We run goods-to-person warehouses where people push storage racks between shelving and picking stations. We want a low driverless carrier that drives under a rack, lifts it and takes it away.

1. It carries 600 kg, rack included, with the centre of gravity up to 1.0 m above the floor.
2. Our racks are 1,200 mm square, with 1,100 mm clear between the legs both ways. They rest on two beams 800 mm apart, whose undersides are 330 mm above the floor. Each has a code under its middle, and four sockets on a 520 mm circle for locating pins with M12 threads.
3. Raised, the rack's feet clear the floor by at least 20 mm. Lifting takes at most 5 s.
4. The carrier turns on the spot under a lifted rack while the rack keeps its heading. A quarter turn takes at most 3 s.
5. It travels at 1.5 m/s loaded, on dry indoor concrete with floor codes and steps of up to 5 mm.
6. It runs on 48 V like our other equipment, works two hours between charges and charges unattended.
7. It meets ISO 3691-4 for driverless trucks.
8. It weighs no more than 200 kg, the limit of our workshop lifting tables.
9. One technician with hand tools changes a drive motor within an hour.
10. We need 300 a year. Works cost should stay under €13,000 each, and tooling under €60,000 in all.
11. The maker is a medium-sized machine builder with machining, fabrication, painting and assembly. Its suppliers cover castings, forgings, extrusions, plastics by any common method, rubber, electronics and standard drive components.

The designer's answer:

**What the rack leaves me**

The rack keeps its heading while the carrier turns, so the carrier turns inside the rack's legs. The turning circle sets the plan size, and the turntable must stand exactly over the middle of the drive axle. A body 950 long and about 650 wide, with round corners and bowed ends, sweeps 997 mm over its safety edges. That leaves about 50 mm a side between the legs.

The beams are at 330. I set the lowered plate at 300 and the stroke at 60, so the feet rise 30. From the top down I spend 10 on the load plate, 12 on an adapter ring, 35 on a slewing ring and 15 on a carrier plate. That puts the carrier's underside at 228. The floor's upper face is at 23, so the lift has 205 mm of height. The middle stays open for a camera that reads the rack's code, with a second camera below it for the floor codes.

My first estimate for the specification is 150 kg, but the groups add up to 50 + 45 + 35 + 20 + 22 = 172 kg, so I use 172 for loads: 772 kg in all, or 7.6 kN.

**Keeping the drive wheels pressed down**

A rigid frame with castors and sprung drive wheels is the simple answer. But the springs can't push harder than the empty weight, 1.7 kN, or they lift the empty carrier off its castors. A stop at 1.3 m/s² needs 772 × 1.3 = 1.0 kN of grip, which is a friction of 0.59 on 1.7 kN. That is too much to count on.

So I fold the chassis instead. The front frame carries the drive wheels and a rocker with two castors. The rear frame hangs on two 25 mm pins above the axle and has two more castors. The lift stands on two pivots of the front frame and two swing links on the rear frame, so the payload itself presses the drive wheels down. The links lean 25° toward the axle. I estimate 3.8 kN on the drive wheels, and the same stop then needs a friction of 0.26, or about 0.3 once the weight shifts forward.

The price is that a hard stop can unload the swing links and fold the hinge. With the load central that happens near 6,640 N × 0.2 m / (600 kg × 0.93 m) = 2.4 m/s², and near 1.8 with the load 50 mm forward. I ramp stops at 1.3. A power cut skips the ramp and leaves the stop to the spring brakes. With 48 N m a wheel, or 1.2 kN in all, a 400 kg rack would stop at 1,200 / 572 = 2.1 m/s², and with its load 50 mm forward it folds the hinge near 2.0. The tightest case is a rack of about 130 kg. With the lift's own 754 N it folds the hinge at (1,275 × 0.15 + 754 × 0.2) / (130 × 0.93) = 2.8 m/s², which takes 302 × 2.8 = 850 N of braking. So the brakes have 1.6 N m at the motor, which makes 24 a wheel and 600 N in all, and they stop that rack at 2.0.

A full rack then needs 772 × 1.5² / (2 × 600) = 1.45 m to stop. I add 0.45 m for 0.3 s of reaction, and 0.2 m because the rack's front stands that far ahead of the scanner. That makes 2.1 m, so I set the field to 2.3 m ahead of the scanner at full speed.

An in-line gearmotor on each axle would reach to about 22 mm from the centreline and block the lift and the floor camera. Right-angle units lie along the side plates instead. At 1.5 m/s a 160 mm wheel turns at 179 rpm, and 15:1 makes that 2,690 rpm, under the motor's rated 3,000. Two wheels at 32 N m rated push with 800 N. Less about 100 N of drag, that gives 0.9 m/s².

Each wheel carries 1.9 kN, centred 10 mm outside its outer bearing. That bearing sees 1.9 × 25/15 = 3.2 kN. A 6205 rated 14 kN then lasts (14/3.2)³, or some 85 million turns, which is over 40,000 km.

**Sixty millimetres of lift with no end stop**

A central screw would stand where the camera looks. Four corner screws fit the height, but a belt must keep them together, and one missed limit switch drives them into a stop at full force. I use a crank. Half a turn of a 29 mm crank pulls a rod. The rod swings four bell cranks, tied in pairs, and four links push the carrier up. The dead centres are the ends of the stroke, so the crank can run through them, and at the top the load puts no torque on the brake.

Payload, carrier and plate weigh 6.3 kN, and the steepest lift is 30 mm per radian, so the crank needs 189 N m. I estimate 260 with bush friction. The 400 W servo with a 315:1 reducer gives 300 rated. At 55°/s the stroke takes 3.3 s. Two guide rods keep the carrier upright and take the turntable's reaction, 300 N m / 0.198 m = 1.5 kN each.

The slewing ring has 132 teeth against a 22-tooth pinion, and the reducer adds 40:1. Its hardest case is to turn the rack on a standing carrier. Evenly loaded, the rack has 600 × 1.2²/6 = 144 kg m². With 180 N m it reaches 60°/s in 0.84 s, so even then a quarter turn takes 2.3 s. The upward camera stays on the carrier, so no slip ring is needed.

The load plate is aluminium; in steel it would weigh about 20 kg more. Ten millimetres of aluminium is a poor home for M12 threads, so four flanged steel bushes are pressed in from below on the 520 circle.

**Building 300 a year**

The tooling limit settles the bodywork. Two shells and two top covers, all different and up to 650 wide, would need four large injection moulds, far beyond €60,000. I form them from ABS sheet, with 2° of draft and routed openings. Only small parts are injection-moulded: the control pockets, 900 a year from two moulds, and the wheel treads, moulded on to their hubs in a third. Bezels, lenses and the hatch are printed.

The frames are mostly laser-cut S355 plates that stand by tabs in slots of the floors, which saves most of the welding jig. Welding moves them, so hinge bores, drive bores and lift seats are cut afterwards. Lift levers and cheeks are laser-cut and bored, and round parts are turned. Gearmotors, slewing ring, castors, battery, drivers, scanner and sensors are bought.

Cables between the frames cross the hinge in slack loops between tie bars. Those to the carrier hang in loops clipped at both ends.

The lift is finished at the bench, lowered on to four ribs and screwed down from above. Turntable, electrics, harness, shells and plate follow. Castors and gearmotors then go in from below, and axles and wheels last. The front floor has an opening under each gearmotor. To change one, a technician takes off the wheel and axle cartridge, undoes two screws and lowers the unit; no cover comes off. Dry halls allow these openings, but a 12.5 mm ball passes them, so IP20 is missed until guards enclose the live parts.

**Against the brief**

- 600 kg at 1.0 m: drives and lift are sized for it, and ramped stops at 1.3 m/s² stay under the 1.8 that folds the hinge. In a power cut the brakes pull with 600 N, against the 850 that fold it in the tightest case; to be tested. The frame is to be tested too. The openings weaken the front floor; a box tube along the bulkhead on each side makes up for some of that. My estimates for both floors disagree, so I must settle the stress round their openings, thicken the 5 mm plates if need be, and then proof-load the first frame.
- Rack fit: met, with 300 under 330, 997 within 1,100, a plate 892 long under beams 800 apart, and M12 threads on the 520 circle. The pins must stand less than 30 high to pass under the beams.
- Feet clear by 20: 30 nominal. I estimate up to 3.7 of droop at the plate's ends, which leaves 26; to be measured.
- Lift time: met by calculation, 3.3 s of the 5, which leaves 1.7 for ramps.
- Quarter turn: 2.3 s before friction in the ring and the castors; to be tested.
- 1.5 m/s: met forwards. Astern the carrier is held to 0.3 m/s, because only two safety sonars and a safety edge guard that way.
- 5 mm steps: to be tested. I estimate 46 to 73 N m a wheel, plus some 4 of rolling drag, against 80 peak. Astern that takes a friction of 0.59 to 0.72, which I can't count on. So steps astern stay open. A route planner, not in the model yet, could have every step on its map and turn the carrier to cross it nose first, which costs a few seconds. The carrier backs into its dock, so docks could stand only where the way in has no step. I must ask the buyer about both. Six wheels also share five freedoms, so on twisted ground the frame must flex to keep the last castor down.
- 48 V: met. Two hours: 48 V × 27 Ah allows 650 W on average; to be tested. Contacts in the tail take 20 A, which charges it in about 1.4 h. Unattended charging: missed until the dock is designed.
- ISO 3691-4: scanner, safety edges, stop buttons at both ends and a two-channel controller are provided. As drawn it is missed: the scanner looks out over a nose 229 high and can't see the 200 mm test cylinder lying on the floor. It must sit lower, or a second one must cover the floor. The rest is to be assessed.
- 200 kg: met on either figure, 150 or 172; weigh the first one.
- Motor change within an hour: to be tested.
- Cost and tooling: not costed; both need quotes. Formed covers, tabbed plates and only three small injection moulds serve them.

**Next**

Six things hold up the release:

1. Cut the power at 1.5 m/s under light and full racks.
2. Drive the carrier over a 5 mm step nose first, because the brief asks for such steps.
3. Design the dock, which the model below doesn't have: a 20 A charger, sprung contacts that meet those in the tail, and a reflector for the docking sensor.
4. Bring the scanner's view below 200 mm, then have ISO 3691-4 assessed.
5. Settle the floors' stresses and proof-load the first frame.
6. Cost the parts and tools.

design.py (build123d, millimetres) builds the pieces and their assembly, and ends with product, the parts list, where each made piece names the folder of its shop programs. Its other words: bodies: what moves as one, the first standing still; joins: how the copies of a body hold; joints: a tree, each at 0 in the pose drawn; stops: copies that meet at the end of a range; loops: pins that close a linkage; couples: gears, screws, belts and cables; rolls: how it runs on the floor; cables: drawn only; order: each copy with the way it comes from, and how far; show: about six seconds of the product at work; along: threaded on before the wire is fixed; carries: the load of its use; yearly: how many are made in a year; spec: the ratings, loads, sizes and flows of such a product; drives: what moves each axis; tools: tool points with their payload; unit: two parts of one bought reducer or screw; tolerances: datums, sizes and fits that matter, by piece. Part 1 of 5:

FILE: design.py
import functools
import math

from build123d import *

# The nose points to -y, the robot's left is +x, and the origin lies on the floor between the drive wheels.

# ---------------------------------------------------------------- body
BODY_HALF_W, BODY_HALF_L = 320, 470  # at the shells' lower edge
END_R, CORNER_R = 700, 115
DRAFT = 2
SKIN = 3  # formed ABS
CLEARANCE_Z, SKIRT_TOP = 18, 50
FRONT_DECK_Z, REAR_DECK_Z = 210, 235
RAMP_START, RAMP_END = -85, 125
RAMP_SLOPE = (REAR_DECK_Z - FRONT_DECK_Z) / (RAMP_END - RAMP_START)
SHOULDER = {  # z, half width, half length, corner radius
    "front": [(178, 323, 482, 116), (199, 304, 436, 106), (213, 280, 369, 90)],
    "rear": [(203, 323, 474, 118), (224, 304, 453, 104), (238, 280, 427, 86)],
}
DECK = {"front": (285, 383, 92), "rear": (285, 432, 88)}  # half width, half length, corner radius
SIDE_OF = {"front": -1, "rear": 1}
LIP_Z = {"front": 187, "rear": 206}  # lower edge of the top covers
SHELL_SEAM, COVER_SEAM = 6, 10  # gaps over the hinge
COVER_GAP, COVER_EDGE_R, CREASE_R, COLLAR_BLEND = 1, 5, 7, 2
AXLE_Z, WHEEL_D, WHEEL_W, WHEEL_FACE_X = 80, 160, 45, 325
ARCH_R = 84.5
FLARE = [(313, 110), (331, 75)]  # x, radius about the axle
COLLAR_TOP, COLLAR_HALF_W, COLLAR_R, COLLAR_BASE = 272, 250, 278, 215
COLLAR_REAR = [(COLLAR_HALF_W, 155), (128, 287)]
WEDGE_TOP, NOSE_Y, NOSE_HALF_W, NOSE_R, WEDGE_END = 229, -453, 68, 12, (247, -118)
NOSE_WINDOW, NOSE_WINDOW_Z, NOSE_EYE = (78, 26), 206, (30, 13)
LIDAR_Y, LIDAR_TOP, LIDAR_D = -406, 265, 76
LIDAR_EARS = [(-29, -27), (29, 27)]
DIMPLE_D, DIMPLE_DEPTH = 17, 5
RAIL_X = {"front": 270, "rear": 266}  # middles of the side plates
COVER_SCREWS = {  # x, y; each has its twin at -x
    "front": [(RAIL_X["front"], -121), (62, -310)],
    "rear": [(RAIL_X["rear"], 77), (165, 272)],  # the rearmost pair
}
POCKET_X, POCKET_Z, POCKET_SIZE, POCKET_DEPTH = 164, 151, (134, 51), 17
BEZEL_Z, BEZEL_SIZE = 110, (41, 33)
DOCK_SENSOR_Z, SAFETY_SONAR_X, SAFETY_SONAR_Z = 150, 100, 80  # in the tail
WALL_SENSORS = {  # piece, x as one faces that end, z
    "front": [("Docking sensor", 0, BEZEL_Z)],
    "rear": [("Docking sensor", 0, DOCK_SENSOR_Z), ("Safety sonar", SAFETY_SONAR_X, SAFETY_SONAR_Z), ("Safety sonar", -SAFETY_SONAR_X, SAFETY_SONAR_Z)],
}
LENS_SIZE = (100, 15)
LIGHT_ANGLE = {"front": 55, "rear": 56}  # of the lens's middle, from the long axis
LIGHT_Z = {"front": 118, "rear": 87}
HATCH_Y, HATCH_Z, HATCH_SIZE = 285, 147, (100, 76)
CHARGE_Z, CHARGE_WINDOW = 74, (84, 26)
BUMPER_END, BUMPER_H, BUMPER_T = 245, 13, 6
BUMPER_CAP = (20, 0.5)  # length, and how far it stands proud
BUMPER_LEAD, BUMPER_LEAD_HOLE = (BUMPER_END + 4, 28), 5  # y and z
SKIRT_H, SKIRT_T, SKIRT_INSET, SKIRT_ARCH_R = 31.5, 3, 1, 88
SKIRT_FLAT = 4  # between the rolled radii

# ---------------------------------------------------------------- load plate
PLATE_TOP, PLATE_T = 300, 10
PLATE_HALF_W, PLATE_HALF_L, PLATE_CORNER_R, PLATE_BORE = 282, 446, 95, 350
PLATE_PCD, FIXTURE_PCD = 430, 520
PLATE_SINK_D, FIXTURE_CBORE, FIXTURE_THREAD = 20, (36, 3), 12  # M12 for locating pins and DIN 580 lifting eyes
EYE_BUSH_D, EYE_BUSH_PRESS, EYE_BUSH_FLANGE = 18, 0.06, (24, 5)  # steel, with 12 of thread
EYE_BUSH_L = PLATE_T - FIXTURE_CBORE[1] - 0.2  # short of the seat, so that an eye clamps the plate
SURROUND_TOP, SURROUND_D, WELL, WELL_DEPTH, WELL_RIM_R = 286, 344, (184, 150), 22, 4

GLUE = 0.2  # bond line
HATCH_DUCT_X, HATCH_WAY, HATCH_WAY_AT = 303, (80, 64), (-4, 0)
NAIL_NOTCH, NAIL_AT, NAIL_ROOM = (14, 3.5), 37, 3.5
MAGNET, MAGNET_FACE, HATCH_MAGNETS = (6, 3), 5, [(0, 25), (0, -25)]
POCKET_WALL, POCKET_FLOOR, POCKET_FLOOR_AT = 2.5, (112, 41), (8, 3.5)
POCKET_FILLET, POCKET_BACK_R = POCKET_WALL / 2, 3  # inside corners, and the floor's edge behind
POCKET_FLANGE, POCKET_RIM_DRAFT = (16.5, 12.5), 5  # the mould shuts off on the flange's rim
BUTTON_AT, STOP_AT, SONAR_AT, PANEL_HOLE = (-23, 13), (10, 5), (50, 1), 16.2
BEZEL_BACK, BEZEL_OPENING, BEZEL_SCREW_X = 14, (31, 25), 24
LENS_BACK = {"front": 12, "rear": 25}
LIGHT_BOARD, LIGHT_SCREW_X, BOARD_T = (96, 16), 42, 1.6
PANE = (86, 33, 2)
SURROUND_SCREW_R, SURROUND_POST, SURROUND_HOLE = 160, 10, 56

# ---------------------------------------------------------------- frames
FLOOR_T, RAIL_T, BULKHEAD_T, LINK_T = 5, 12, 8, 10
FLOOR_TOP, RAIL_TOP = CLEARANCE_Z + FLOOR_T, 123
FRONT_FLOOR_END, REAR_FLOOR_START, WHEEL_NOTCH_Y, BULKHEAD_Y = 55, 66, 72, 268
BUSH_WALL, END_PLAY = 1.5, 0.5
LINK_GAP = BUSH_WALL + END_PLAY  # from a pin's shoulder to the link on it
FRONT_RAIL_X = RAIL_X["front"] - RAIL_T // 2  # inner faces
HINGE_SHIM = 2  # 0 to 4 between the two welded frames, to suit their widths; the rest of the 4 goes under the circlip
REAR_RAIL_X = FRONT_RAIL_X - LINK_GAP - HINGE_SHIM
RAIL_OUT = FRONT_RAIL_X + RAIL_T
HINGE_Z, HINGE_SWING, HINGE_PIN, HINGE_SEAT, HINGE_BUSH = 150, 3, 25, 30, 28
HINGE_PRESS, HINGE_HEAD = 0.065, (36, 2)  # v6; the stop pins have the same seat and head
HINGE_STOP_Y, HINGE_TOP = -80, 180
HINGE_ARM_HOLES = [(-40, HINGE_Z + 2), (45, HINGE_Z)]  # for the boring fixture
TAB_L, TAB_H, TAB_PLAY = 24, 4, 0.4  # the plates stand in slots of the floors, and their bores and seats are cut after welding
RAIL_TABS, BULKHEAD_TABS, HINGE_ARM_TAB = {"front": (-240, -105), "rear": (160, 240)}, (-250, -70, 70, 250), 102
HINGE_STOP_TRAVEL = round(2 * abs(HINGE_STOP_Y) * math.sin(math.radians(HINGE_SWING)), 1)
POST_L, TRAY_POST_L, POWER_POST_L = 90, 100, 15
SHELL_BRACKET_Y = {"front": (-155, -245), "rear": (140, 205)}
SHELL_BRACKET_X, SHELL_BRACKET_W, SHELL_BRACKET_T, SHELL_BRACKET_TAIL = 268, 30, 2, 10
SHELL_BRACKET_L = BODY_HALF_W - SKIN - GLUE - (RAIL_TOP - SKIRT_TOP) * math.tan(math.radians(DRAFT)) - SHELL_BRACKET_X
SHELL_BRACKET = [(-SHELL_BRACKET_TAIL, 0), (SHELL_BRACKET_L, 0), (SHELL_BRACKET_L - 26 * math.tan(math.radians(DRAFT)), 26)]
BULKHEAD_SCREW_X = (75, 200, 140)
CASTOR_X, CASTOR_Y, CASTOR_H, CASTOR_PLATE, CASTOR_PITCH = 190, 345, 100, (90, 80, 7), (72, 60)
CASTOR_WHEEL_D, CASTOR_TRAIL, CASTOR_OPENING = 75, 20, 134  # a castor and its screws pass through the floor's opening
CASTOR_BRACKET_W, CASTOR_BRACKET_T, CASTOR_BRACKET_R, CASTOR_BRACKET_WINDOW = 94, 8, 12, (54, 30, 26)
CASTOR_BRACKET = [(BULKHEAD_Y + BULKHEAD_T - CASTOR_Y, 0), (67, 0), (67, FLOOR_TOP - CASTOR_H)]
ROCKER_Z, ROCKER_SWING, ROCKER_T, ROCKER_HUB, ROCKER_SCREWS = 75, 3, 12, (56, 60, 45), (40, 36)
ROCKER_BEAM, ROCKER_STEP_X, ROCKER_STEP = (474, 84), 150, 3  # its ends are faced down to swing under the control tray
TORSION_TUBE, TORSION_TUBE_X, TORSION_TUBE_Z = (20, 40, 2.5, 4), (88, 280), 101  # depth, height, wall, corner radius
ROCKER_LUG_HALF_W, ROCKER_THREAD, KEEL_X, KEEL_TOP = 60, 15, 37, 48
ROCKER_LUG_Y = ROCKER_HUB[1] / 2 + LINK_GAP  # inner faces, from the castors' line

# ---------------------------------------------------------------- drive wheels; along the axle from the side plate's outer face
HUB_D, HUB_WEB, HUB_DISH_D, HUB_BORE, WHEEL_PCD = 144, 10, 124, 38, 66
JACKING_ANGLE, TREAD_CROWN = -30, 0.3
RIM_GROOVE, RIM_GROOVES = (6, 2.5), (6, 19, 32)  # width and depth; from the inner face
HUB_FACE = WHEEL_FACE_X - RAIL_OUT
AXLE_FLANGE_D, AXLE_FLANGE_T, AXLE_END_D, AXLE_END, AXLE_KEY_AT = 82, 9, 19, -70, -42
BEARING_BORE, BEARING_D, BEARING_W, BEARING_AT = 25, 52, 15, -6  # 6205-2RS
HOUSING_PILOT, HOUSING_FLANGE, HOUSING_FLANGE_T, HOUSING_D, HOUSING_L, HOUSING_LIP, DRIVE_PCD = 62, 116, 8, 68, 29, 45, 100
DRIVE_BOX, DRIVE_BOX_W, DRIVE_NECK, DRIVE_MOTOR, DRIVE_RATIO = 90, 82, 75, (80, 160), 15
DRIVE_SPIGOT, DRIVE_FIXING_PCD, DRIVE_FIXING_ANGLE = 3, 80, 90  # reducer and housing share one bore
HOUSING_BACK, HOUSING_FLAT = DRIVE_SPIGOT + 0.5 - RAIL_T, HINGE_Z - AXLE_Z - HINGE_HEAD[0] / 2 - 1
DRIVE_MOTOR_X = FRONT_RAIL_X - DRIVE_BOX_W / 2
DRIVE_WAY_OUT = (5, 22)  # a gearmotor moves so far inward and forward, and then down through the floor
DRIVE_OPENINGS = [((86, 288), (216, -117)), ((90, 104), (218, -25))]  # size and middle, for the motor and for the reducer with its spigot

# ---------------------------------------------------------------- lift
STROKE, LIFT_Y, SHAFT_Z, SHAFT_D, SHAFT_BUSH = 60, 170, 125, 30, 34
LIFT_ARM, TIE_ARM, DRIVE_ARM, TIE_ANGLE, CRANK_Y = 60, 75, 58, -105, -92
CRANK_R = STROKE / 2 * DRIVE_ARM / LIFT_ARM  # its dead centres end the stroke, and it is free to run through them
PIN_D, PIN_SEAT, PIN_BUSH, EYE_R, HUB_R, LEVER_T = 20, 16, 23, 19, 27, 20
ROD_SEAT, ROD_PRESS, ROD_EYE_R, ROD_HEAD, ROD_HEAD_SEAT = 25, 0.055, 22, (29, 2), (30, 2.5)  # u6
BASE_HEAD_SEAT = (30, 1.5)  # the four pins under the lift have the rod pins' seat and head
CHEEK_X, CHEEK_T, CHEEK_TOP, CHEEK_BOTTOM = 125, 12, 200, 34
PLUG_NOTCH_W, PLUG_NOTCH_TOP, PLUG_BRIDGE_TOP = 32, 206, 222
SPOT_FACE = (44, 0.5)  # under the shaft bushes, measured from the cheek's outer face
BUSH_X = CHEEK_X + CHEEK_T - SPOT_FACE[1]
LEVER_X = BUSH_X + 2 + END_PLAY  # inner face of bell cranks, crank and lugs
PIN_X, SWING_X = LEVER_X + LEVER_T, CHEEK_X - LINK_GAP
BASE_Y, BASE_PIVOT_Z = 200, 74
SWING_TOP = (170, 138)  # the swing links lean toward the hinge, which puts half of the weight on the drive wheels
PIVOT_T, PIVOT_H, PIVOT_ENDS, PIVOT_SCREWS, RIB_THREAD = 20, 40, (170, 255), (180, 246), 18
RIB_TOP = BASE_PIVOT_Z - PIVOT_H / 2
RIB_X = {"front": SWING_X - PIVOT_T, "rear": SWING_X - LINK_T - LINK_GAP - PIVOT_T}  # inner faces of ribs and pivot blocks
BAR_D, BAR_SPIGOT, BAR_TIP, BAR_THREAD, BARS = 40, 20, CHEEK_X + CHEEK_T - 1, 30, [(-212, 178), (60, 58)]
CARRIER_Z, CARRIER_T, LUG_Z, LUG_SCREW_Y = 228, 15, 204, 15
CARRIER_TOP = CARRIER_Z + CARRIER_T
GUIDE_D, GUIDE_Y, GUIDE_TOP, GUIDE_SPIGOT, GUIDE_COLLAR = 25, 25, 218, 20, (38, 6)
GUIDE_FLOAT = 1.2  # the right rod is set to its block in a slot
GUIDE_BLOCK, GUIDE_HEIGHT, GUIDE_BUSH, GUIDE_BLOCK_THREAD = (70, 120, 45), 26, (28, 21.5, 35), 16
GUIDE_SCREWS, GUIDE_SCREWS_AT, GUIDE_DOWEL_X = (54, 74), (0, -11), 26
GUIDE_X = CHEEK_X - GUIDE_HEIGHT
GUIDE_ROD_L = CARRIER_Z - GUIDE_TOP + GUIDE_BLOCK[1] + STROKE + 2
LIFT_BOX_D, LIFT_BOX_L, LIFT_PILOT, LIFT_PCD, LIFT_RATIO, SMALL_MOTOR = 159, 130, 120, 146, 315, (60, 130)
LIFT_FLANGE_D, LIFT_RACE_D, LIFT_SEAT_D, LIFT_MOTOR_HOLE = 104, 118, 172, 112
CRANK_D, CRANK_BORE, CRANK_PCD, CRANK_PEG = 90, 20, 66, 8
SWITCH_D, SWITCH_R, SWITCH_L, SWITCH_GAP = 12, 52, 50, 2
SWITCH_COVER = 5  # at its end of the stroke, the bell crank reaches so far past the axis of a switch
SWING = math.degrees(math.asin(STROKE / 2 / LIFT_ARM))  # of the bell cranks, each way from level
SHAFT_Y = [y - LIFT_ARM * math.cos(math.radians(SWING)) for y in (-LIFT_Y, LIFT_Y)]
ROD_OFFSET = DRIVE_ARM * math.cos(math.radians(SWING))
ROD_TILT = math.degrees(math.asin(ROD_OFFSET / (SHAFT_Y[1] - CRANK_Y)))
ROD_L = math.sqrt((SHAFT_Y[1] - CRANK_Y) ** 2 - ROD_OFFSET**2)
DRIVE_ANGLE = 90 + ROD_TILT - SWING
CRANK_DOWN = ROD_TILT
LIFT_LINK_L, TIE_L, SWING_LINK_L = LUG_Z - SHAFT_Z + STROKE / 2, 2 * LIFT_Y, math.dist(SWING_TOP, (BASE_Y, BASE_PIVOT_Z))

# ---------------------------------------------------------------- turntable
MODULE, RING_TEETH, PINION_TEETH, BACKLASH, TURN_RATIO = 3, 132, 22, 0.15, 40
PINION_Y = MODULE * (RING_TEETH + PINION_TEETH) / 2
RING_BORE, RING_RACE, RING_H, RING_STEP, RING_INNER_PCD, RING_OUTER_PCD = 280, 338, 30, 5, 304, 372
ADAPTER_Z, ADAPTER_D, ADAPTER_W, ADAPTER_CORNER_R = CARRIER_TOP + RING_STEP + RING_H, 572, 476, 80
ADAPTER_NOTCH = (20, 6)  # four, in its bore
ADAPTER_T = PLATE_TOP - PLATE_T - ADAPTER_Z
PINION_Z, PINION_W, PINION_BORE, PINION_RECESS, PINION_HUB = 245, 24, 20, (28, 7), (38, 11)
TOOTH_LEAD_IN = 1.5
TURN_BOX, TURN_BOX_H, TURN_PILOT, TURN_PCD, TURN_MOTOR_DROP = 70, 80, 50, 70, 45
PINION_KEY_AT, HOME_ANGLE, HOME_Z = 2, -67.5, 273
GUARD_BOTTOM, GUARD_POST, GUARD_POST_AT, GUARD_HOLE = 210, 28, (125, 204), PLATE_PCD + 30  # its top lies 2.5 under the shank of a lifting eye
GUARD_TOP, GUARD_R, GUARD_REAR, GUARD_CORNER_R = CARRIER_TOP + GUARD_POST + SKIN, 265, [(240, 151), (124, 277)], 20
CAMERA_FLANGE, CAMERA_SCREWS, CAMERA_HOLE = 60, 48, 53

# ---------------------------------------------------------------- electrics
SHEET_T, TRAY_T = 4, 6
TRAY_TOP = RAIL_TOP + TRAY_T
TIE_BAR_Y, TIE_BAR_X, TIE_BAR_T, TIE_BAR_SCREWS = 52, (177, 277), 3, 14
TIE_BAR_ARM, ARM_TIES = 150, (75, 142)
CABLE_TIE, CABLE_TIES = (4.8, 1.2), {"Signal": (183, 205, 5), "Motor": (214, 246, 9)}  # from x, to x, thickest cable
CLIP_EYE, CLIP_REACH, CLIP_BAND = (13, 7), 15.5, 1.5
CARRIER_CLIPS, TRAY_CLIP = [(84, 150), (-5, -205)], (50, -272)
TRAY_POST_AT = (30, -400)
BRIDGE_W, BRIDGE_H, BRIDGE_SCREWS, FLOOR_WINDOW = 66, 67, (120, 40), 70
BRIDGE = [(-70, 0), (-42, 0), (-42, BRIDGE_H), (42, BRIDGE_H), (42, 0), (70, 0)]
LIDAR_BASE, LIDAR_SCREWS, NOSE_SENSOR_Y, NOSE_SENSOR_SCREWS = 197, 42, -441, 56
LIDAR_FOOT_Y, LIDAR_FOOT_SCREWS, LIDAR_BRACKET_W = -347, 50, 80
LIDAR_BRACKET = [(-9, 0), (22, 0), (22, LIDAR_BASE - SHEET_T - TRAY_TOP), (100, LIDAR_BASE - SHEET_T - TRAY_TOP)]
COMPUTER_AT, COMPUTER_SCREWS = (160, -332), (150, 70)
SAFETY_AT, SAFETY_SCREWS = (0, -308), (92, 36)
BOARD_AT, BOARD, BOARD_SCREWS, BOARD_POST = (-165, -332), (130, 90), (120, 80), 10
SPEAKER_AT, SPEAKER_SCREWS = (-78, -420), 42
DRIVER_AT, DRIVER_SCREWS = (217, 170), (40, 156)
POWER_UNITS, POWER_SCREWS, POWER_POST_X = [(158, 326), (250, 300)], 74, 198
PRECHARGE_AT, PRECHARGE_SCREWS, PRECHARGE_H = (204, 309), 46, 40
CONNECTOR_AT, CONNECTOR_SCREWS, CONNECTOR_H = (235, 361), 46, 30
RESISTOR_AT, RESISTOR_SCREWS, RESISTOR_H = (0, 222), 144, 30
CHARGE_UNIT_H, SOCKET_D = 40, 20  # dock relay and fuse block stand opposite the precharge unit and the shell connector
SERVICE_BACK, SERVICE_RIM, SERVICE_WALL, SERVICE_FOOT_T = 286, 301, 2.5, 4
SERVICE_SCREWS, SERVICE_FITTINGS = [(266, 229), (266, 245)], [(262, 167), (262, 143)]  # x and y; y and z
BREAKER_NOSE, BREAKER_NOSE_Z = (24, 30, 34), 30
BATTERY, BATTERY_Y, BATTERY_EAR, BATTERY_EAR_T, BATTERY_PEG, BATTERY_PEG_D = (240, 134, 203), 284, (135, 384), 3, (90, 300), 12
BATTERY_PLUG, BATTERY_PLUG_Y, BATTERY_SOCKETS = (36, 20, 46), 378, [(1, 196), (-1, 196), (1, 155)]  # side and z; the last one charges
CHARGE_BLOCK, CHARGE_Y, CHARGE_SCREW_X = (110, 16, 63.5), 452, 47
CONTACT, CONTACT_X, CONTACT_SCREWS = (30, 46, 3), 22, 14

AXLE_KEY, SHAFT_KEY, PINION_KEY = (6, 6, 32), (8, 7, 20), (6, 6, 25)  # DIN 6885: width, height, length
PINION_KEYWAY, BORE_GROOVE, BEARING_FIT, GUIDE_PLAY = (6, 2.8), (55, 2.15), 0.01, 0.08
DOWEL_D, DOWEL_L = 10, 24  # ISO 2338
DOWEL_POSITION, DOWEL_FLOAT = 0.02, 2  # zone of the guide blocks' dowel holes; travel of the slewing ring's second dowel in its slot
THICK_WASHER = (10.5, 28, 4)  # DIN 6340
THREAD_PITCH = {3: 0.5, 4: 0.7, 5: 0.8, 6: 1.0, 8: 1.25, 10: 1.5}
CLEARANCE = {3: 3.4, 4: 4.5, 5: 5.5, 6: 6.6, 8: 9, 10: 11}
SINK, COUNTERBORE = {4: 9, 5: 11.3, 6: 13.5, 8: 18}, (15, 9)
LEAD_IN = 0.5
BUSH_CHAMFER, SHAFT_BUSH_CHAMFER = BUSH_WALL, (SHAFT_BUSH - SHAFT_D) / 2  # a seat clears the bend under the flange of its ISO 3547 bush
HAND_OPENING = 60  # openings of this size and more have their edges broken
SIDES = (1, -1)
LOW = (Align.CENTER, Align.CENTER, Align.MIN)
HIGH = (Align.CENTER, Align.CENTER, Align.MAX)


def polar(radius, angle, about=(0, 0)):
    return about[0] + radius * math.cos(math.radians(angle)), about[1] + radius * math.sin(math.radians(angle))


def lean(height):
    return height * math.tan(math.radians(DRAFT))


def corner_centre(half_w, half_l, corner_r, end_r=END_R):
    x = half_w - corner_r
    return x, half_l - end_r + math.sqrt((end_r - corner_r) ** 2 - x**2)


def plan(half_w, half_l, corner_r, inset=0, z=0):
    """Outline of body, decks and plate: straight sides, round corners and bowed ends."""
    centre = corner_centre(half_w, half_l, corner_r)
    turn = math.degrees(math.acos(centre[0] / (END_R - corner_r)))
    a, b, c = (Vector(*polar(corner_r - inset, t, centre), z) for t in (0, turn / 2, turn))
    flip = lambda p, sx, sy: Vector(p.X * sx, p.Y * sy, z)
    edges = []
    for s in (1, -1):
        edges += [Edge.make_line(flip(a, s, -s), flip(a, s, s)),
                  Edge.make_three_point_arc(flip(a, s, s), flip(b, s, s), flip(c, s, s)),
                  Edge.make_three_point_arc(flip(c, s, s), Vector(0, s * (half_l - inset), z), flip(c, -s, s)),
                  Edge.make_three_point_arc(flip(c, -s, s), flip(b, -s, s), flip(a, -s, s))]
    return Face(Wire(edges))


def deck_z(y):
    return min(max(FRONT_DECK_Z + (y - RAMP_START) * RAMP_SLOPE, FRONT_DECK_Z), REAR_DECK_Z)


def on_wall(x, z):
    """Plane on the front wall at x and z, its normal pointing out and its y up."""
    angle = math.asin(x / END_R)
    radius = END_R - lean(z - SKIRT_TOP)
    return Plane((radius * math.sin(angle), END_R - BODY_HALF_L - radius * math.cos(angle), z), x_dir=(math.cos(angle), math.sin(angle), 0), z_dir=(math.sin(angle), -math.cos(angle), 0))


def on_corner(end, side=1):
    """Plane on a corner at the middle of its light, its normal pointing out and its y up."""
    x, y = polar(CORNER_R - lean(LIGHT_Z[end] - SKIRT_TOP), 90 - LIGHT_ANGLE[end], corner_centre(BODY_HALF_W, BODY_HALF_L, CORNER_R))
    out = Vector(*polar(1, 90 - LIGHT_ANGLE[end]))
    out = Vector(side * out.X, SIDE_OF[end] * out.Y)
    return Plane((side * x, SIDE_OF[end] * y, LIGHT_Z[end]), x_dir=(-out.Y, out.X, 0), z_dir=out)


def half(end, gap):
    """All that lies on one side of the seam."""
    return Solid.make_box(1000, 600, 400, Plane((-500, gap / 2 if end == "rear" else -600 - gap / 2, 0)))


@functools.cache
def wall_body(inset, bottom=SKIRT_TOP):
    with BuildPart() as wall:
        extrude(plan(BODY_HALF_W, BODY_HALF_L, CORNER_R, inset - lean(SKIRT_TOP - bottom), bottom), amount=COLLAR_TOP - bottom, dir=(0, 0, 1), taper=DRAFT)
    return wall.part


@functools.cache
def shell_body(end, inset, bottom=SKIRT_TOP):
    """The solid within a shell's outer face, or within its inner face with inset = SKIN."""
    rows = [plan(w, l, r, 0.48 * inset, z - 0.9 * inset) for z, w, l, r in SHOULDER[end]]
    with BuildPart() as roof:
        loft(rows)
        extrude(rows[0], amount=SHOULDER[end][0][0], dir=(0, 0, -1))
    with BuildPart() as ramp:
        level = FRONT_DECK_Z if end == "front" else REAR_DECK_Z
        profile = (roof.part & Plane.XZ).faces()[0].moved(Pos(0, RAMP_START, FRONT_DECK_Z - level))
        way = Vector(0, 1, RAMP_SLOPE)
        extrude(profile.moved(Pos(way * -15)), amount=130 if end == "front" else 620, dir=way)
    with BuildPart() as body:
        add(roof.part)
        add(ramp.part, mode=Mode.ADD if end == "front" else Mode.INTERSECT)
        add(wall_body(inset, bottom), mode=Mode.INTERSECT)
        add(half(end, -60), mode=Mode.INTERSECT)
        walls = [f for f in body.faces() if 0.01 < f.normal_at().Z < 0.1]
        crease = [e for f in walls for e in f.edges() if e.bounding_box().min.Z > AXLE_Z]
        fillet(crease, CREASE_R - inset)
        for side in (1, -1):  # flares round the wheel arches
            for x, radius in FLARE:
                with BuildSketch(Plane.YZ.offset(side * (x - 1.13 * inset))):
                    with BuildLine():
                        arch = ThreePointArc((radius, AXLE_Z), (0, AXLE_Z + radius), (-radius, AXLE_Z))
                        Polyline(arch @ 1, (-radius - 1.5, bottom), (radius + 1.5, bottom), arch @ 0)
                    make_face()
            loft(ruled=True)
        add(half(end, -40 if inset else SHELL_SEAM), mode=Mode.INTERSECT)
    return body.part


def wedge_plan(inset=0, z=0):
    """The lidar wedge, at the height of its top."""
    with BuildSketch(Plane.XY.offset(z)) as wedge:
        Polygon((-NOSE_HALF_W, NOSE_Y), (NOSE_HALF_W, NOSE_Y), WEDGE_END, (-WEDGE_END[0], WEDGE_END[1]), align=None)
        fillet(wedge.vertices(), NOSE_R)
        if inset:
            offset(amount=-inset)
    return wedge.sketch.face()


def collar_plan(inset=0, z=0):
    """The collar round the lift, at the height of its base."""
    (x1, y1), (x2, y2) = COLLAR_REAR
    corner = (COLLAR_HALF_W, WEDGE_END[1] + 3)
    start = polar(COLLAR_R, -38)
    with BuildSketch(Plane.XY.offset(z)) as collar:
        with BuildLine():
            Polyline(start, corner, (x1, y1), (x2, y2), (-x2, y2), (-x1, y1), (-corner[0], corner[1]), (-start[0], start[1]))
            ThreePointArc((-start[0], start[1]), (0, -COLLAR_R), start)
        make_face()
        fillet(collar.vertices(), NOSE_R)
        if inset:
            offset(amount=-inset)
    return collar.sketch.face()


def deck_opening(end):
    """The opening in a shell that its top cover drops into."""
    with BuildSketch() as opening:
        add(plan(*DECK[end], -COVER_GAP))
        if end == "front":
            add(wedge_plan(-COVER_GAP - lean(WEDGE_TOP - LIP_Z[end])))
            fillet([v for v in opening.vertices() if -DECK[end][1] < v.Y < -350 and 90 < abs(v.X) < 140], 4)
    return opening.sketch


def cover_screws(end):
    """Seats of a cover's screws, at the bottom of their dimples."""
    return [(side * x, y, TRAY_TOP + POST_L + SKIN if y < -COLLAR_R else round(deck_z(y)) - DIMPLE_DEPTH) for x, y in COVER_SCREWS[end] for side in (1, -1)]


@functools.cache
def cover_body(end, inset, bottom):
    """The solid within a top cover's outer face, or within its inner face with inset = SKIN."""
    with BuildPart() as deck:
        extrude(plan(*DECK[end], inset - lean(LIP_Z[end] - bottom), bottom), amount=REAR_DECK_Z + 5 - bottom, dir=(0, 0, 1), taper=DRAFT)
        with BuildSketch(Plane.YZ):
            Polygon((-500, 0), (500, 0), *[(y, deck_z(y) - inset) for y in (500, RAMP_END, RAMP_START, -500)], align=None)
        extrude(amount=400, both=True, mode=Mode.INTERSECT)
        add(half(end, -60), mode=Mode.INTERSECT)
        tops = [f for f in deck.faces() if f.normal_at().Z > 0.9]
        rim = [e for f in tops for e in f.edges() if not (e.geom_type == GeomType.LINE and e.length > DECK[end][0] * 1.8)]
        fillet(rim, COVER_EDGE_R - inset)
    with BuildPart() as body:
        add(deck.part)
        if end == "front":
            with BuildPart() as wedge:
                extrude(wedge_plan(inset - lean(WEDGE_TOP - bottom), bottom), amount=WEDGE_TOP - inset - bottom, dir=(0, 0, 1), taper=DRAFT)
                fillet(wedge.edges().group_by(Axis.Z)[-1], COVER_EDGE_R - inset)
        extrude(collar_plan(inset - lean(COLLAR_BASE - bottom), bottom), amount=COLLAR_TOP + 4 * inset - bottom, dir=(0, 0, 1), taper=DRAFT)
        add(half(end, -40 if inset else COVER_SEAM), mode=Mode.INTERSECT)
        if end == "rear":
            walls = [f for f in body.faces() if 0.01 < f.normal_at().Z < 0.1 and f.center().Z > REAR_DECK_Z]
            fillet([e for f in walls for e in f.edges() if e.bounding_box().max.Z < REAR_DECK_Z + 1], COLLAR_BLEND + inset)
        with Locations(*[(x, y, z - inset) for x, y, z in cover_screws(end)]):
            Cone(DIMPLE_D / 2 - 2 + 0.6 * inset, DIMPLE_D / 2 + 1 + 0.6 * inset + 0.4 * inset, 8 + inset, align=LOW, mode=Mode.SUBTRACT)
    return body.part


def top_cover(end):
    with BuildPart() as cover:
        add(cover_body(end, 0, LIP_Z[end]))
        add(cover_body(end, SKIN, LIP_Z[end] - 10), mode=Mode.SUBTRACT)
        with Locations(*cover_screws(end)):
            Cylinder(5.5 / 2, 4 * SKIN, mode=Mode.SUBTRACT)
    return cover.part


def lidar_opening():
    with BuildSketch() as opening:
        with Locations((0, LIDAR_Y)):
            Circle(LIDAR_D / 2 + 2)
            with Locations(*LIDAR_EARS):
                Circle(8)
        fillet([v for v in opening.vertices() if abs(math.hypot(v.X, v.Y - LIDAR_Y) - LIDAR_D / 2 - 2) < 0.01 and abs(v.Y - LIDAR_Y) > 5], 3)
    return opening.sketch


def make_front_cover():
    with BuildPart() as cover:
        add(top_cover("front"))
        with BuildSketch(Plane.XY.offset(WEDGE_TOP)):
            add(lidar_opening())
        extrude(amount=-2 * SKIN, mode=Mode.SUBTRACT)
        with BuildSketch(Plane.XZ.offset(-NOSE_Y)):
            with Locations((0, NOSE_WINDOW_Z)):
                RectangleRounded(*NOSE_WINDOW, 3.5)
        extrude(amount=5, both=True, mode=Mode.SUBTRACT)
    return cover.part


def make_rear_cover():
    return top_cover("rear")


def shell_windows(end):
    """Openings in a shell's end, as seen along y: x, z, width, height, corner radius."""
    bezels = [(-SIDE_OF[end] * x, z, *BEZEL_SIZE, 6) for _, x, z in WALL_SENSORS[end]]
    if end == "front":
        return [(POCKET_X, POCKET_Z, *POCKET_SIZE, 7), (-POCKET_X, POCKET_Z, *POCKET_SIZE, 7), *bezels]
    return [(-POCKET_X, POCKET_Z, *POCKET_SIZE, 7), (0, CHARGE_Z, *CHARGE_WINDOW, 6), *bezels]


def lens_slot(end, grow=0):
    """A light's outline on its corner plane: upright at the front, lying at the rear."""
    with BuildSketch() as slot:
        SlotOverall(LENS_SIZE[0] + 2 * grow, LENS_SIZE[1] + 2 * grow, rotation=90 if end == "front" else 0)
    return slot.sketch


def wheel_arch():
    with BuildSketch() as arch:
        with Locations((0, AXLE_Z - 25)):
            SlotCenterToCenter(50, 2 * ARCH_R, rotation=90)
    return arch.sketch


def shell(end):
    with BuildPart() as part:
        add(shell_body(end, 0))
        add(shell_body(end, SKIN, SKIRT_TOP - 10), mode=Mode.SUBTRACT)
        with BuildSketch(Plane.XY.offset(FRONT_DECK_Z - 35)):
            add(deck_opening(end))
        extrude(amount=100, mode=Mode.SUBTRACT)
        with BuildSketch(Plane.YZ):
            add(wheel_arch())
        extrude(amount=350, both=True, mode=Mode.SUBTRACT)
        with BuildSketch(Plane.XZ.offset(-SIDE_OF[end] * 450)):
            for x, z, width, height, radius in shell_windows(end):
                with Locations((x, z)):
                    RectangleRounded(width, height, radius)
        extrude(amount=35, both=True, mode=Mode.SUBTRACT)
        with BuildSketch(on_corner(end, 1), on_corner(end, -1)):
            add(lens_slot(end))
        extrude(amount=20, both=True, mode=Mode.SUBTRACT)
    return part.part


def make_front_shell():
    return shell("front")


def make_rear_shell():
    with BuildPart() as part:
        add(shell("rear"))
        with BuildSketch(Plane.YZ.offset(BODY_HALF_W)):
            with Locations((HATCH_Y, HATCH_Z)):
                RectangleRounded(*HATCH_SIZE, 4)
        extrude(amount=-15, mode=Mode.SUBTRACT)
    return part.part


def skirt_path():
    """Length of the straight side from the axle, and angles of the corner and of half the end, with short flats between the rolled radii."""
    r1, r2 = CORNER_R - SKIRT_INSET, END_R - SKIRT_INSET
    width, low, high = BODY_HALF_W - SKIRT_INSET, 0.1, 1.0
    for _ in range(50):
        angle = (low + high) / 2
        low, high = (angle, high) if (r2 - r1) * math.sin(angle) + SKIRT_FLAT * math.cos(angle) + r1 < width else (low, angle)
    side = BODY_HALF_L - SKIRT_INSET - r2 + (r2 - r1) * math.cos(angle) - SKIRT_FLAT * math.sin(angle)
    return side, 90 - math.degrees(angle), math.degrees(angle)


def skirt_line(inset, start):
    """The skirt's face at the rear end, from y = start on one side round to the other."""
    side, corner, bow = skirt_path()
    with BuildLine() as line:
        a = Line((BODY_HALF_W - SKIRT_INSET - inset, start), (BODY_HALF_W - SKIRT_INSET - inset, side))
        b = JernArc(a @ 1, a % 1, CORNER_R - SKIRT_INSET - inset, corner)
        c = Line(b @ 1, b @ 1 + (b % 1) * SKIRT_FLAT)
        d = JernArc(c @ 1, c % 1, END_R - SKIRT_INSET - inset, 2 * bow)
        e = Line(d @ 1, d @ 1 + (d % 1) * SKIRT_FLAT)
        f = JernArc(e @ 1, e % 1, CORNER_R - SKIRT_INSET - inset, corner)
        Line(f @ 1, (-(a @ 0).X, start))
    return line.wire()


def skirt_face(inset, start):
    line = skirt_line(inset, start)
    return Face(Wire([*line.edges(), Edge.make_line(line @ 1, line @ 0)]))


def make_skirt():
    with BuildPart() as skirt:
        with BuildSketch(Plane.XY.offset(CLEARANCE_Z)):
            add(skirt_face(0, 0))
            add(skirt_face(SKIRT_T, -1), mode=Mode.SUBTRACT)
        extrude(amount=SKIRT_H)
        with Locations((0, 0, AXLE_Z)):
            Cylinder(SKIRT_ARCH_R, 700, rotation=(0, 90, 0), mode=Mode.SUBTRACT)
        with Locations((BODY_HALF_W, *BUMPER_LEAD)):
            Cylinder(BUMPER_LEAD_HOLE / 2, 20, rotation=(0, 90, 0), mode=Mode.SUBTRACT)
    return skirt.part


def make_bumper():
    with BuildPart() as bumper:
        with BuildSketch(Plane.XY.offset(CLEARANCE_Z)):
            add(skirt_face(-BUMPER_T, BUMPER_END))
            add(skirt_face(0, BUMPER_END - 1), mode=Mode.SUBTRACT)
        extrude(amount=BUMPER_H)
        outside = skirt_line(-BUMPER_T, BUMPER_END)
        fillet([e for e in bumper.edges() if e.bounding_box().size.Z < 0.01 and outside.distance_to(Vector(*tuple(e @ 0.5)[:2])) < 0.01], BUMPER_T - 1)
        (length, proud), back = BUMPER_CAP, BODY_HALF_W - SKIRT_INSET
        front, top = back + BUMPER_T + proud, CLEARANCE_Z + BUMPER_H + proud
        with BuildSketch(Plane.XZ.offset(-BUMPER_END)):
            add(rounded((back, CLEARANCE_Z - proud, 0), (front, CLEARANCE_Z - proud, 4), (front, top, 4), (back, top, 0)))
        mirror(extrude(amount=-length), Plane.YZ)
    return bumper.part


def make_load_plate():
    with BuildPart() as plate:
        extrude(plan(PLATE_HALF_W, PLATE_HALF_L, PLATE_CORNER_R), amount=PLATE_T, dir=(0, 0, 1))
        with Locations((0, 0, PLATE_T)):
            Hole(PLATE_BORE / 2)
        chamfer(plate.edges().filter_by(Plane.XY), LEAD_IN)  # broken edges
        with Locations((0, 0, PLATE_T)):
            with PolarLocations(PLATE_PCD / 2, 8):
                CounterSinkHole(4.5, PLATE_SINK_D / 2, counter_sink_angle=90)
            with PolarLocations(FIXTURE_PCD / 2, 4, 45):
                CounterSinkHole(4.5, PLATE_SINK_D / 2, counter_sink_angle=90)
            with PolarLocations(FIXTURE_PCD / 2, 4):
                CounterBoreHole(EYE_BUSH_D / 2, FIXTURE_CBORE[0] / 2, FIXTURE_CBORE[1])
        chamfer([*mouths(plate, EYE_BUSH_D), *mouths(plate, FIXTURE_CBORE[0], z=PLATE_T)], LEAD_IN)
    return plate.part


def make_eye_bush():
    """Pressed into the load plate from below, up to its flange at z = 0."""
    seat, (flange, thickness) = EYE_BUSH_D + EYE_BUSH_PRESS, EYE_BUSH_FLANGE
    return turned((FIXTURE_THREAD, -thickness), (flange, -thickness), (flange, 0), (seat, 0), (seat, EYE_BUSH_L - LEAD_IN), (seat - 2 * LEAD_IN, EYE_BUSH_L), (FIXTURE_THREAD, EYE_BUSH_L))


# ---------------------------------------------------------------- shared features
def grid(size, about=(0, 0)):
    return [(about[0] + i * size[0] / 2, about[1] + j * size[1] / 2) for i in SIDES for j in SIDES]


def bolt_circle(diameter, count, start=0, about=(0, 0)):
    return [polar(diameter / 2, start + 360 * k / count, about) for k in range(count)]


def both(points):
    return [(side * x, y) for x, y in points for side in SIDES]


def holes(points, diameter):
    """Round holes in the sketch at hand."""
    with Locations(*points):
        Circle(diameter / 2, mode=Mode.SUBTRACT)


def blind_thread(size, depth):
    """Blind tapped holes down from the places at hand."""
    Cylinder(size / 2, depth, align=HIGH, mode=Mode.SUBTRACT)
    Cylinder(round(size - THREAD_PITCH[size], 1) / 2, depth + 3 * THREAD_PITCH[size], align=HIGH, mode=Mode.SUBTRACT)


def mouths(part, *diameters, z=None):
    """Edges of the bores of these diameters, on one face or on both."""
    return [e for e in part.edges().filter_by(GeomType.CIRCLE) if e.is_closed and any(abs(2 * e.radius - d) < 0.01 for d in diameters) and (z is None or abs(e.center().Z - z) < 0.01)]


def rims(face):
    """The outline of a flat face, then its large openings."""
    return [face.outer_wire(), *[w for w in face.inner_wires() if max(w.bounding_box().size) >= HAND_OPENING]]


def break_edges(plate, chosen=rims):
    """Chamfers the rims on both faces of the plate at hand."""
    chamfer([e for face in plate.faces().filter_by(Axis.Z) for wire in chosen(face) for e in wire.edges()], LEAD_IN)


def lobes(*eyes):
    """The outline stretched round circles (x, y, radius), given counter-clockwise."""
    ways = [math.degrees(math.atan2(b[1] - a[1], b[0] - a[0]) - math.acos((a[2] - b[2]) / math.dist(a[:2], b[:2]))) for a, b in zip(eyes, eyes[1:] + eyes[:1])]
    edges = []
    for k, (eye, following) in enumerate(zip(eyes, eyes[1:] + eyes[:1])):
        sweep = (ways[k] - ways[k - 1]) % 360
        edges += [Edge.make_three_point_arc(*(polar(eye[2], ways[k - 1] + sweep * t, eye) for t in (0, 0.5, 1))), Edge.make_line(polar(eye[2], ways[k], eye), polar(following[2], ways[k], following))]
    return Face(Wire(edges))


def rounded(*corners):
    """A polygon of corners (x, y, radius), given counter-clockwise."""
    with BuildSketch() as outline:
        Polygon(*[c[:2] for c in corners], align=None)
        for x, y, radius in corners:
            if radius:
                fillet(outline.vertices().sort_by_distance((x, y, 0))[0], radius)
    return outline.sketch


def folded_section(profile, thickness, radius):
    """The section of a folded strip whose underside runs through the profile's corners."""
    corners = [Vector(*p) for p in profile]
    ways = [(b - a).normalized() for a, b in zip(corners, corners[1:])]
    under, over = [], []
    for corner, a, b in zip(corners, ways[:1] + ways, ways + ways[-1:]):
        top, turn = corner + Vector(-a.Y - b.Y, a.X + b.X) * (thickness / (1 + a.dot(b))), a.cross(b).Z
        under.append((corner.X, corner.Y, (radius + thickness * (turn > 0)) * (abs(turn) > 0.01)))
        over.append((top.X, top.Y, (radius + thickness * (turn < 0)) * (abs(turn) > 0.01)))
    return rounded(*under, *over[::-1])


def turned(*profile):
    """A solid of revolution about z from corners (diameter, z)."""
    with BuildPart() as part:
        with BuildSketch(Plane.XZ):
            Polygon(*[(d / 2, z) for d, z in profile], align=None)
        revolve(axis=Axis.Z)
    return part.part


def keyed_bore(diameter, width, depth, angle=0):
    """A bore with a DIN 6885 keyway."""
    with BuildSketch() as bore:
        Circle(diameter / 2)
        Rectangle(diameter / 2 + depth, width, rotation=angle, align=(Align.MIN, Align.CENTER))
    return bore.sketch


def gear(teeth):
    """Involute teeth at 20 degrees; the first is centred on +x."""
    pitch = MODULE * teeth / 2
    base, tip, root = pitch * math.cos(math.radians(20)), pitch + MODULE, pitch - 1.25 * MODULE
    involute = lambda r: math.degrees(math.tan(a := math.acos(base / r)) - a)
    flank = lambda r: 90 / teeth - math.degrees(BACKLASH / 2 / pitch) + involute(pitch) - involute(max(r, base))
    foot = max(base, root + 0.3 * MODULE)
    toe = flank(foot) + math.degrees(0.3 * MODULE / root)
    edges = []
    for k in range(teeth):
        at = lambda r, a: polar(r, 360 * k / teeth + a)
        for s in SIDES:
            edges.append(Edge.make_three_point_arc(*(at(r, s * flank(r)) for r in (foot, pitch, tip))))
            edges.append(Edge.make_three_point_arc(at(foot, s * flank(foot)), at(root + 0.3 * (foot - root), s * (flank(foot) + 0.3 * (toe - flank(foot)))), at(root, s * toe)))
        edges.append(Edge.make_three_point_arc(at(tip, -flank(tip)), at(tip, 0), at(tip, flank(tip))))
        edges.append(Edge.make_line(at(root, toe), at(root, 360 / teeth - toe)))
    return Face(Wire(edges))


# ---------------------------------------------------------------- fittings of the shells
@functools.cache
def wall_layer(outer, inner):
    """What lies between two depths under the shells' upright wall."""
    return wall_body(outer) - wall_body(inner, SKIRT_TOP - 1)


def local(shape, plane):
    return shape.moved(plane.location.inverse())


POCKET_MOUTH = (POCKET_SIZE[0] / math.cos(math.asin(POCKET_X / END_R)), POCKET_SIZE[1])


def pocket_well(grow=0):
    """The room in a control pocket, or the solid round it with grow = POCKET_WALL."""
    with BuildPart() as well:
        for depth, draft in ((0, 0.2), (6, 0)):
            with BuildSketch(Plane.XY.offset(-depth - grow / 2)):
                RectangleRounded(POCKET_MOUTH[0] + 2 * (grow + draft), POCKET_MOUTH[1] + 2 * (grow + draft), 7 + grow + draft)
        with BuildSketch(Plane.XY.offset(-POCKET_DEPTH - grow)):
            with Locations(POCKET_FLOOR_AT):
                RectangleRounded(POCKET_FLOOR[0] + 2 * grow, POCKET_FLOOR[1] + 2 * grow, 5 + grow)
        loft(ruled=True)
        fillet(well.edges().group_by(Axis.Z)[0], POCKET_BACK_R if grow else POCKET_FILLET)
    return well.part


def behind_pocket_face():
    return local(wall_body(SKIN + GLUE), on_wall(POCKET_X, POCKET_Z))


def pocket_flange_blank():
    with BuildPart() as blank:
        with BuildSketch():
            RectangleRounded(POCKET_MOUTH[0] + POCKET_FLANGE[0], POCKET_MOUTH[1] + POCKET_FLANGE[1], 10)
        extrude(amount=-POCKET_DEPTH, taper=POCKET_RIM_DRAFT)
    return blank.part


def pocket(fittings):
    """A control pocket, in the plane of the wall; bonded behind its window."""
    with BuildPart() as part:
        add(pocket_flange_blank())
        add(local(wall_layer(SKIN + GLUE, SKIN + GLUE + POCKET_WALL), on_wall(POCKET_X, POCKET_Z)), mode=Mode.INTERSECT)
        add(pocket_well(POCKET_WALL))
        flange_back = next(f for f in part.faces() if f.inner_wires() and f.normal_at().Z < 0)
        fillet(flange_back.inner_wires()[0].edges(), POCKET_FILLET)
        add(pocket_well(), mode=Mode.SUBTRACT)
        add(behind_pocket_face(), mode=Mode.INTERSECT)
        with Locations(*[(x, y, -POCKET_DEPTH) for x, y in fittings]):
            Cylinder(PANEL_HOLE / 2, 3 * POCKET_WALL, mode=Mode.SUBTRACT)
    return part.part


def make_stop_pocket():
    return pocket([BUTTON_AT, STOP_AT, SONAR_AT])


def make_button_pocket():
    with BuildPart() as part:
        mirror(pocket([BUTTON_AT, SONAR_AT]), Plane.YZ)
    return part.part

def make_sensor_bezel():
    with BuildPart() as bezel:
        with BuildSketch():
            RectangleRounded(2 * BEZEL_SCREW_X + 10, BEZEL_SIZE[1] + 8, 6)
        extrude(amount=-BEZEL_BACK)
        add(local(wall_body(SKIN + GLUE), on_wall(0, BEZEL_Z)), mode=Mode.INTERSECT)
        with BuildSketch(Plane.XY.offset(-2)):
            RectangleRounded(*BEZEL_SIZE, 6)
        with BuildSketch(Plane.XY.offset(-BEZEL_BACK)):
            RectangleRounded(*BEZEL_OPENING, 5)
        loft(mode=Mode.SUBTRACT)
        with Locations(*[(side * BEZEL_SCREW_X, 0, -BEZEL_BACK) for side in SIDES]):
            Cylinder(1.15, 8.5, align=LOW, mode=Mode.SUBTRACT)
    return bezel.part


def lens(end):
    bosses = bolt_circle(2 * LIGHT_SCREW_X, 2, 90 if end == "front" else 0)
    with BuildPart() as face:
        extrude(lens_slot(end, -0.3), amount=30, both=True)
        add(local(wall_layer(0, SKIN + 1), on_corner(end)), mode=Mode.INTERSECT)
    with BuildPart() as part:
        extrude(lens_slot(end, 4), amount=30, both=True)
        add(local(wall_layer(SKIN + GLUE, SKIN + 2), on_corner(end)), mode=Mode.INTERSECT)
        with Locations(*[(x, y, -LENS_BACK[end]) for x, y in bosses]):
            Cylinder(3.5, LENS_BACK[end], align=LOW)
        add(local(wall_body(SKIN + GLUE), on_corner(end)), mode=Mode.INTERSECT)
        add(face.part)
        with Locations(*[(x, y, -LENS_BACK[end]) for x, y in bosses]):
            Cylinder(1.2, 8.5, align=LOW, mode=Mode.SUBTRACT)
    return part.part


def make_front_lens():
    return lens("front")


def make_rear_lens():
    return lens("rear")


HATCH_PLANE = Plane((HATCH_DUCT_X, HATCH_Y, HATCH_Z), x_dir=(0, 1, 0), z_dir=(1, 0, 0))


def make_hatch_frame():
    with BuildPart() as frame:
        with BuildSketch():
            RectangleRounded(HATCH_SIZE[0] + 14, HATCH_SIZE[1] + 14, 8)
        extrude(amount=30)
        add(local(wall_layer(SKIN + GLUE, 2 * SKIN), HATCH_PLANE), mode=Mode.INTERSECT)
        with BuildSketch():
            with Locations(HATCH_WAY_AT):
                RectangleRounded(HATCH_WAY[0] + 4, HATCH_WAY[1] + 4, 5)
        extrude(amount=30)
        add(local(wall_body(SKIN + GLUE), HATCH_PLANE), mode=Mode.INTERSECT)
        with BuildSketch():
            with Locations(HATCH_WAY_AT):
                RectangleRounded(*HATCH_WAY, 3)
        extrude(amount=30, mode=Mode.SUBTRACT)
        with BuildSketch(Plane.XY.offset(BODY_HALF_W - lean(HATCH_Z - SKIRT_TOP) - SKIN - NAIL_ROOM - HATCH_DUCT_X)):  # a nail hooks behind the hatch here
            with Locations((NAIL_AT, 4 - HATCH_SIZE[1] / 2)):
                RectangleRounded(NAIL_NOTCH[0] + 4, 12, 2)
        extrude(amount=30, mode=Mode.SUBTRACT)
        with BuildSketch(Plane.XY.offset(MAGNET_FACE)):
            with Locations(*[(x, y * 1.06) for x, y in HATCH_MAGNETS]):
                RectangleRounded(14, 14, 3)
        extrude(amount=-MAGNET[1] - 2)
        with Locations(*[(x, y, MAGNET_FACE) for x, y in HATCH_MAGNETS]):
            Cylinder(MAGNET[0] / 2 + 0.15, MAGNET[1], align=HIGH, mode=Mode.SUBTRACT)
    return frame.part


def make_hatch():
    with BuildPart() as hatch:
        with BuildSketch():
            RectangleRounded(HATCH_SIZE[0] - 0.8, HATCH_SIZE[1] - 0.8, 3.6)
            with Locations((NAIL_AT, -HATCH_SIZE[1] / 2)):
                Rectangle(NAIL_NOTCH[0], 2 * NAIL_NOTCH[1], mode=Mode.SUBTRACT)  # notch for a fingernail
        extrude(amount=30)
        add(local(wall_layer(0, SKIN + 0.1), HATCH_PLANE), mode=Mode.INTERSECT)
        with Locations(*[(x, y, MAGNET_FACE + GLUE) for x, y in HATCH_MAGNETS]):
            Cylinder(MAGNET[0] / 2 + 2, 6.5, align=LOW)
            Cylinder(MAGNET[0] / 2 + 0.15, MAGNET[1], align=LOW, mode=Mode.SUBTRACT)
    return hatch.part


def make_service_box():
    """Shuts the way behind the hatch; the breaker's toggle, the brake release and the charging socket stand in its back wall."""
    back, middle = SERVICE_BACK - SERVICE_WALL, (HATCH_Y + HATCH_WAY_AT[0], HATCH_Z)
    toe, first, last = SERVICE_SCREWS[0][0] - 8, SERVICE_SCREWS[0][1] - 7, SERVICE_SCREWS[1][1] + 7
    with BuildPart() as box:
        with BuildSketch(Plane.YZ.offset(back)):
            with Locations(middle):
                RectangleRounded(HATCH_WAY[0] + 2 * SERVICE_WALL, HATCH_WAY[1] + 2 * SERVICE_WALL, 3 + SERVICE_WALL)
        extrude(amount=SERVICE_RIM - back)
        with BuildSketch(Plane.XY.offset(TRAY_TOP)):
            add(rounded((toe, first, 3), (SERVICE_RIM, first, 3), (SERVICE_RIM, last, 0), (toe, last, 3)))
            holes(SERVICE_SCREWS, CLEARANCE[4])
        extrude(amount=SERVICE_FOOT_T)
        with BuildSketch(Plane.XZ.offset(HATCH_WAY[0] / 2 - middle[0] + 1)):  # gusset
            Polygon((toe, TRAY_TOP), (SERVICE_BACK, TRAY_TOP), (SERVICE_BACK, TRAY_TOP + 40), (back, TRAY_TOP + 40), (toe, TRAY_TOP + SERVICE_FOOT_T), align=None)
        extrude(amount=SERVICE_FOOT_T)
        with BuildSketch(Plane.YZ.offset(SERVICE_BACK)):
            with Locations(middle):
                RectangleRounded(*HATCH_WAY, 3)
        extrude(amount=SERVICE_RIM - SERVICE_BACK, mode=Mode.SUBTRACT)
        with BuildSketch(Plane.YZ.offset(back)):
            with Locations((POWER_UNITS[1][1], TRAY_TOP + BREAKER_NOSE_Z)):
                Rectangle(BREAKER_NOSE[1] + 1, BREAKER_NOSE[2] + 1)
            for at, hole in zip(SERVICE_FITTINGS, (PANEL_HOLE + 0.2, SOCKET_D + 0.4)):
                with Locations(at):
                    Circle(hole / 2)
        extrude(amount=SERVICE_WALL, mode=Mode.SUBTRACT)
    return box.part


def make_nose_pane():
    with BuildPart() as pane:
        with BuildSketch():
            RectangleRounded(*PANE[:2], 3)
            RectangleRounded(*NOSE_EYE, 1, mode=Mode.SUBTRACT)
        extrude(amount=PANE[2])
    return pane.part


def surround_body(inset, diameter):
    """What lies above the surround's upper face, or above its lower face with inset = SKIN."""
    with BuildPart() as body:
        with BuildSketch(Plane.XY.offset(-WELL_DEPTH - inset)):
            RectangleRounded(WELL[0] - 2 + 2 * inset, WELL[1] - 2 + 2 * inset, 3 + inset)
        extrude(amount=WELL_DEPTH + inset + 1, taper=-3)
        fillet(body.edges().group_by(Axis.Z)[0], 2 + inset)
        with Locations((0, 0, -inset)):
            Cylinder(diameter / 2, 10 + inset, align=LOW)
        fillet([e for e in body.edges().filter_by_position(Axis.Z, -inset - 0.01, 0.01 - inset) if not e.is_closed], WELL_RIM_R - inset)
    return body.part


def make_camera_surround():
    with BuildPart() as surround:
        add(surround_body(SKIN, SURROUND_D))
        add(surround_body(0, SURROUND_D + 10), mode=Mode.SUBTRACT)
        with BuildSketch():
            Circle(SURROUND_HOLE / 2)
            with PolarLocations(SURROUND_SCREW_R, 4):
                Circle(CLEARANCE[4] / 2)
        extrude(amount=-2 * WELL_DEPTH, mode=Mode.SUBTRACT)
    return surround.part


GUARD_POSTS = grid((2 * GUARD_POST_AT[0], 2 * GUARD_POST_AT[1]))


def guard_body(inset, bottom):
    """The solid within the lift guard's outer face, or within its inner face with inset = SKIN."""
    (x1, y1), (x2, y2) = GUARD_REAR
    start = -math.sqrt(GUARD_R**2 - x1**2)
    with BuildPart() as body:
        with BuildSketch(Plane.XY.offset(bottom)) as outline:
            with BuildLine():
                Polyline((x1, start), (x1, y1), (x2, y2), (-x2, y2), (-x1, y1), (-x1, start))
                ThreePointArc((-x1, start), (0, -GUARD_R), (x1, start))
            make_face()
            fillet(outline.vertices(), GUARD_CORNER_R)
            if inset:
                offset(amount=lean(GUARD_BOTTOM - bottom) - inset)
        extrude(amount=GUARD_TOP - inset - bottom, taper=DRAFT)
        fillet(body.edges().group_by(Axis.Z)[-1], COVER_EDGE_R - inset)
    return body.part


def make_lift_guard():
    """Rises with the carrier inside the collar, and keeps fingers from gears and links."""
    with BuildPart() as guard:
        add(guard_body(0, GUARD_BOTTOM))
        add(guard_body(SKIN, GUARD_BOTTOM - 10), mode=Mode.SUBTRACT)
        with BuildSketch(Plane.XY.offset(GUARD_TOP)):
            Circle(GUARD_HOLE / 2)
            with Locations(*GUARD_POSTS):
                Circle(CLEARANCE[4] / 2)
        extrude(amount=-SKIN, mode=Mode.SUBTRACT)
    return guard.part


def make_shell_bracket():
    with BuildPart() as bracket:
        with BuildSketch(Plane.XZ):
            add(folded_section(SHELL_BRACKET, SHELL_BRACKET_T, SHELL_BRACKET_T))
        extrude(amount=SHELL_BRACKET_W / 2, both=True)
        with BuildSketch():
            SlotCenterToCenter(RAIL_X["front"] - RAIL_X["rear"] + 1, CLEARANCE[5])
        extrude(amount=SHELL_BRACKET_T, mode=Mode.SUBTRACT)
    return bracket.part


# ---------------------------------------------------------------- frames
def post_foot(end, k):
    """y and z of the foot of a cover's post."""
    _, y, z = cover_screws(end)[2 * k]
    return y, z - SKIN - POST_L


def rail_threads(end):
    """y and z of the M5 holes in a side plate's upper edge."""
    return [post_foot(end, 0), *[(y, RAIL_TOP) for y in SHELL_BRACKET_Y[end]], *(tie_bar_threads(end) if end == "front" else [])]


def tie_bar_threads(end):
    return [(SIDE_OF[end] * TIE_BAR_Y + side * TIE_BAR_SCREWS / 2, HINGE_TOP) for side in SIDES]


BULKHEAD_THREADS = both([(COVER_SCREWS["rear"][1][0], post_foot("rear", 1)[1]), *[(x, RAIL_TOP) for x in BULKHEAD_SCREW_X]])
EDGE_THREAD = 11


def edge_threads(points, thickness):
    """M5 holes down into the upper edge of the plate at hand."""
    with Locations(*[Location((u, v, thickness), (-90, 0, 0)) for u, v in points]):
        blind_thread(5, EDGE_THREAD)


def tabs(*places):
    """Tabs under the lower edge of the plate that is being sketched."""
    with Locations(*[(u, FLOOR_TOP) for u in places]):
        Rectangle(TAB_L, TAB_H, align=(Align.CENTER, Align.MAX))


def tab_slots(points, thickness, crosswise=False):
    with Locations(*points):
        Rectangle(thickness + TAB_PLAY, TAB_L + TAB_PLAY, rotation=90 * crosswise, mode=Mode.SUBTRACT)
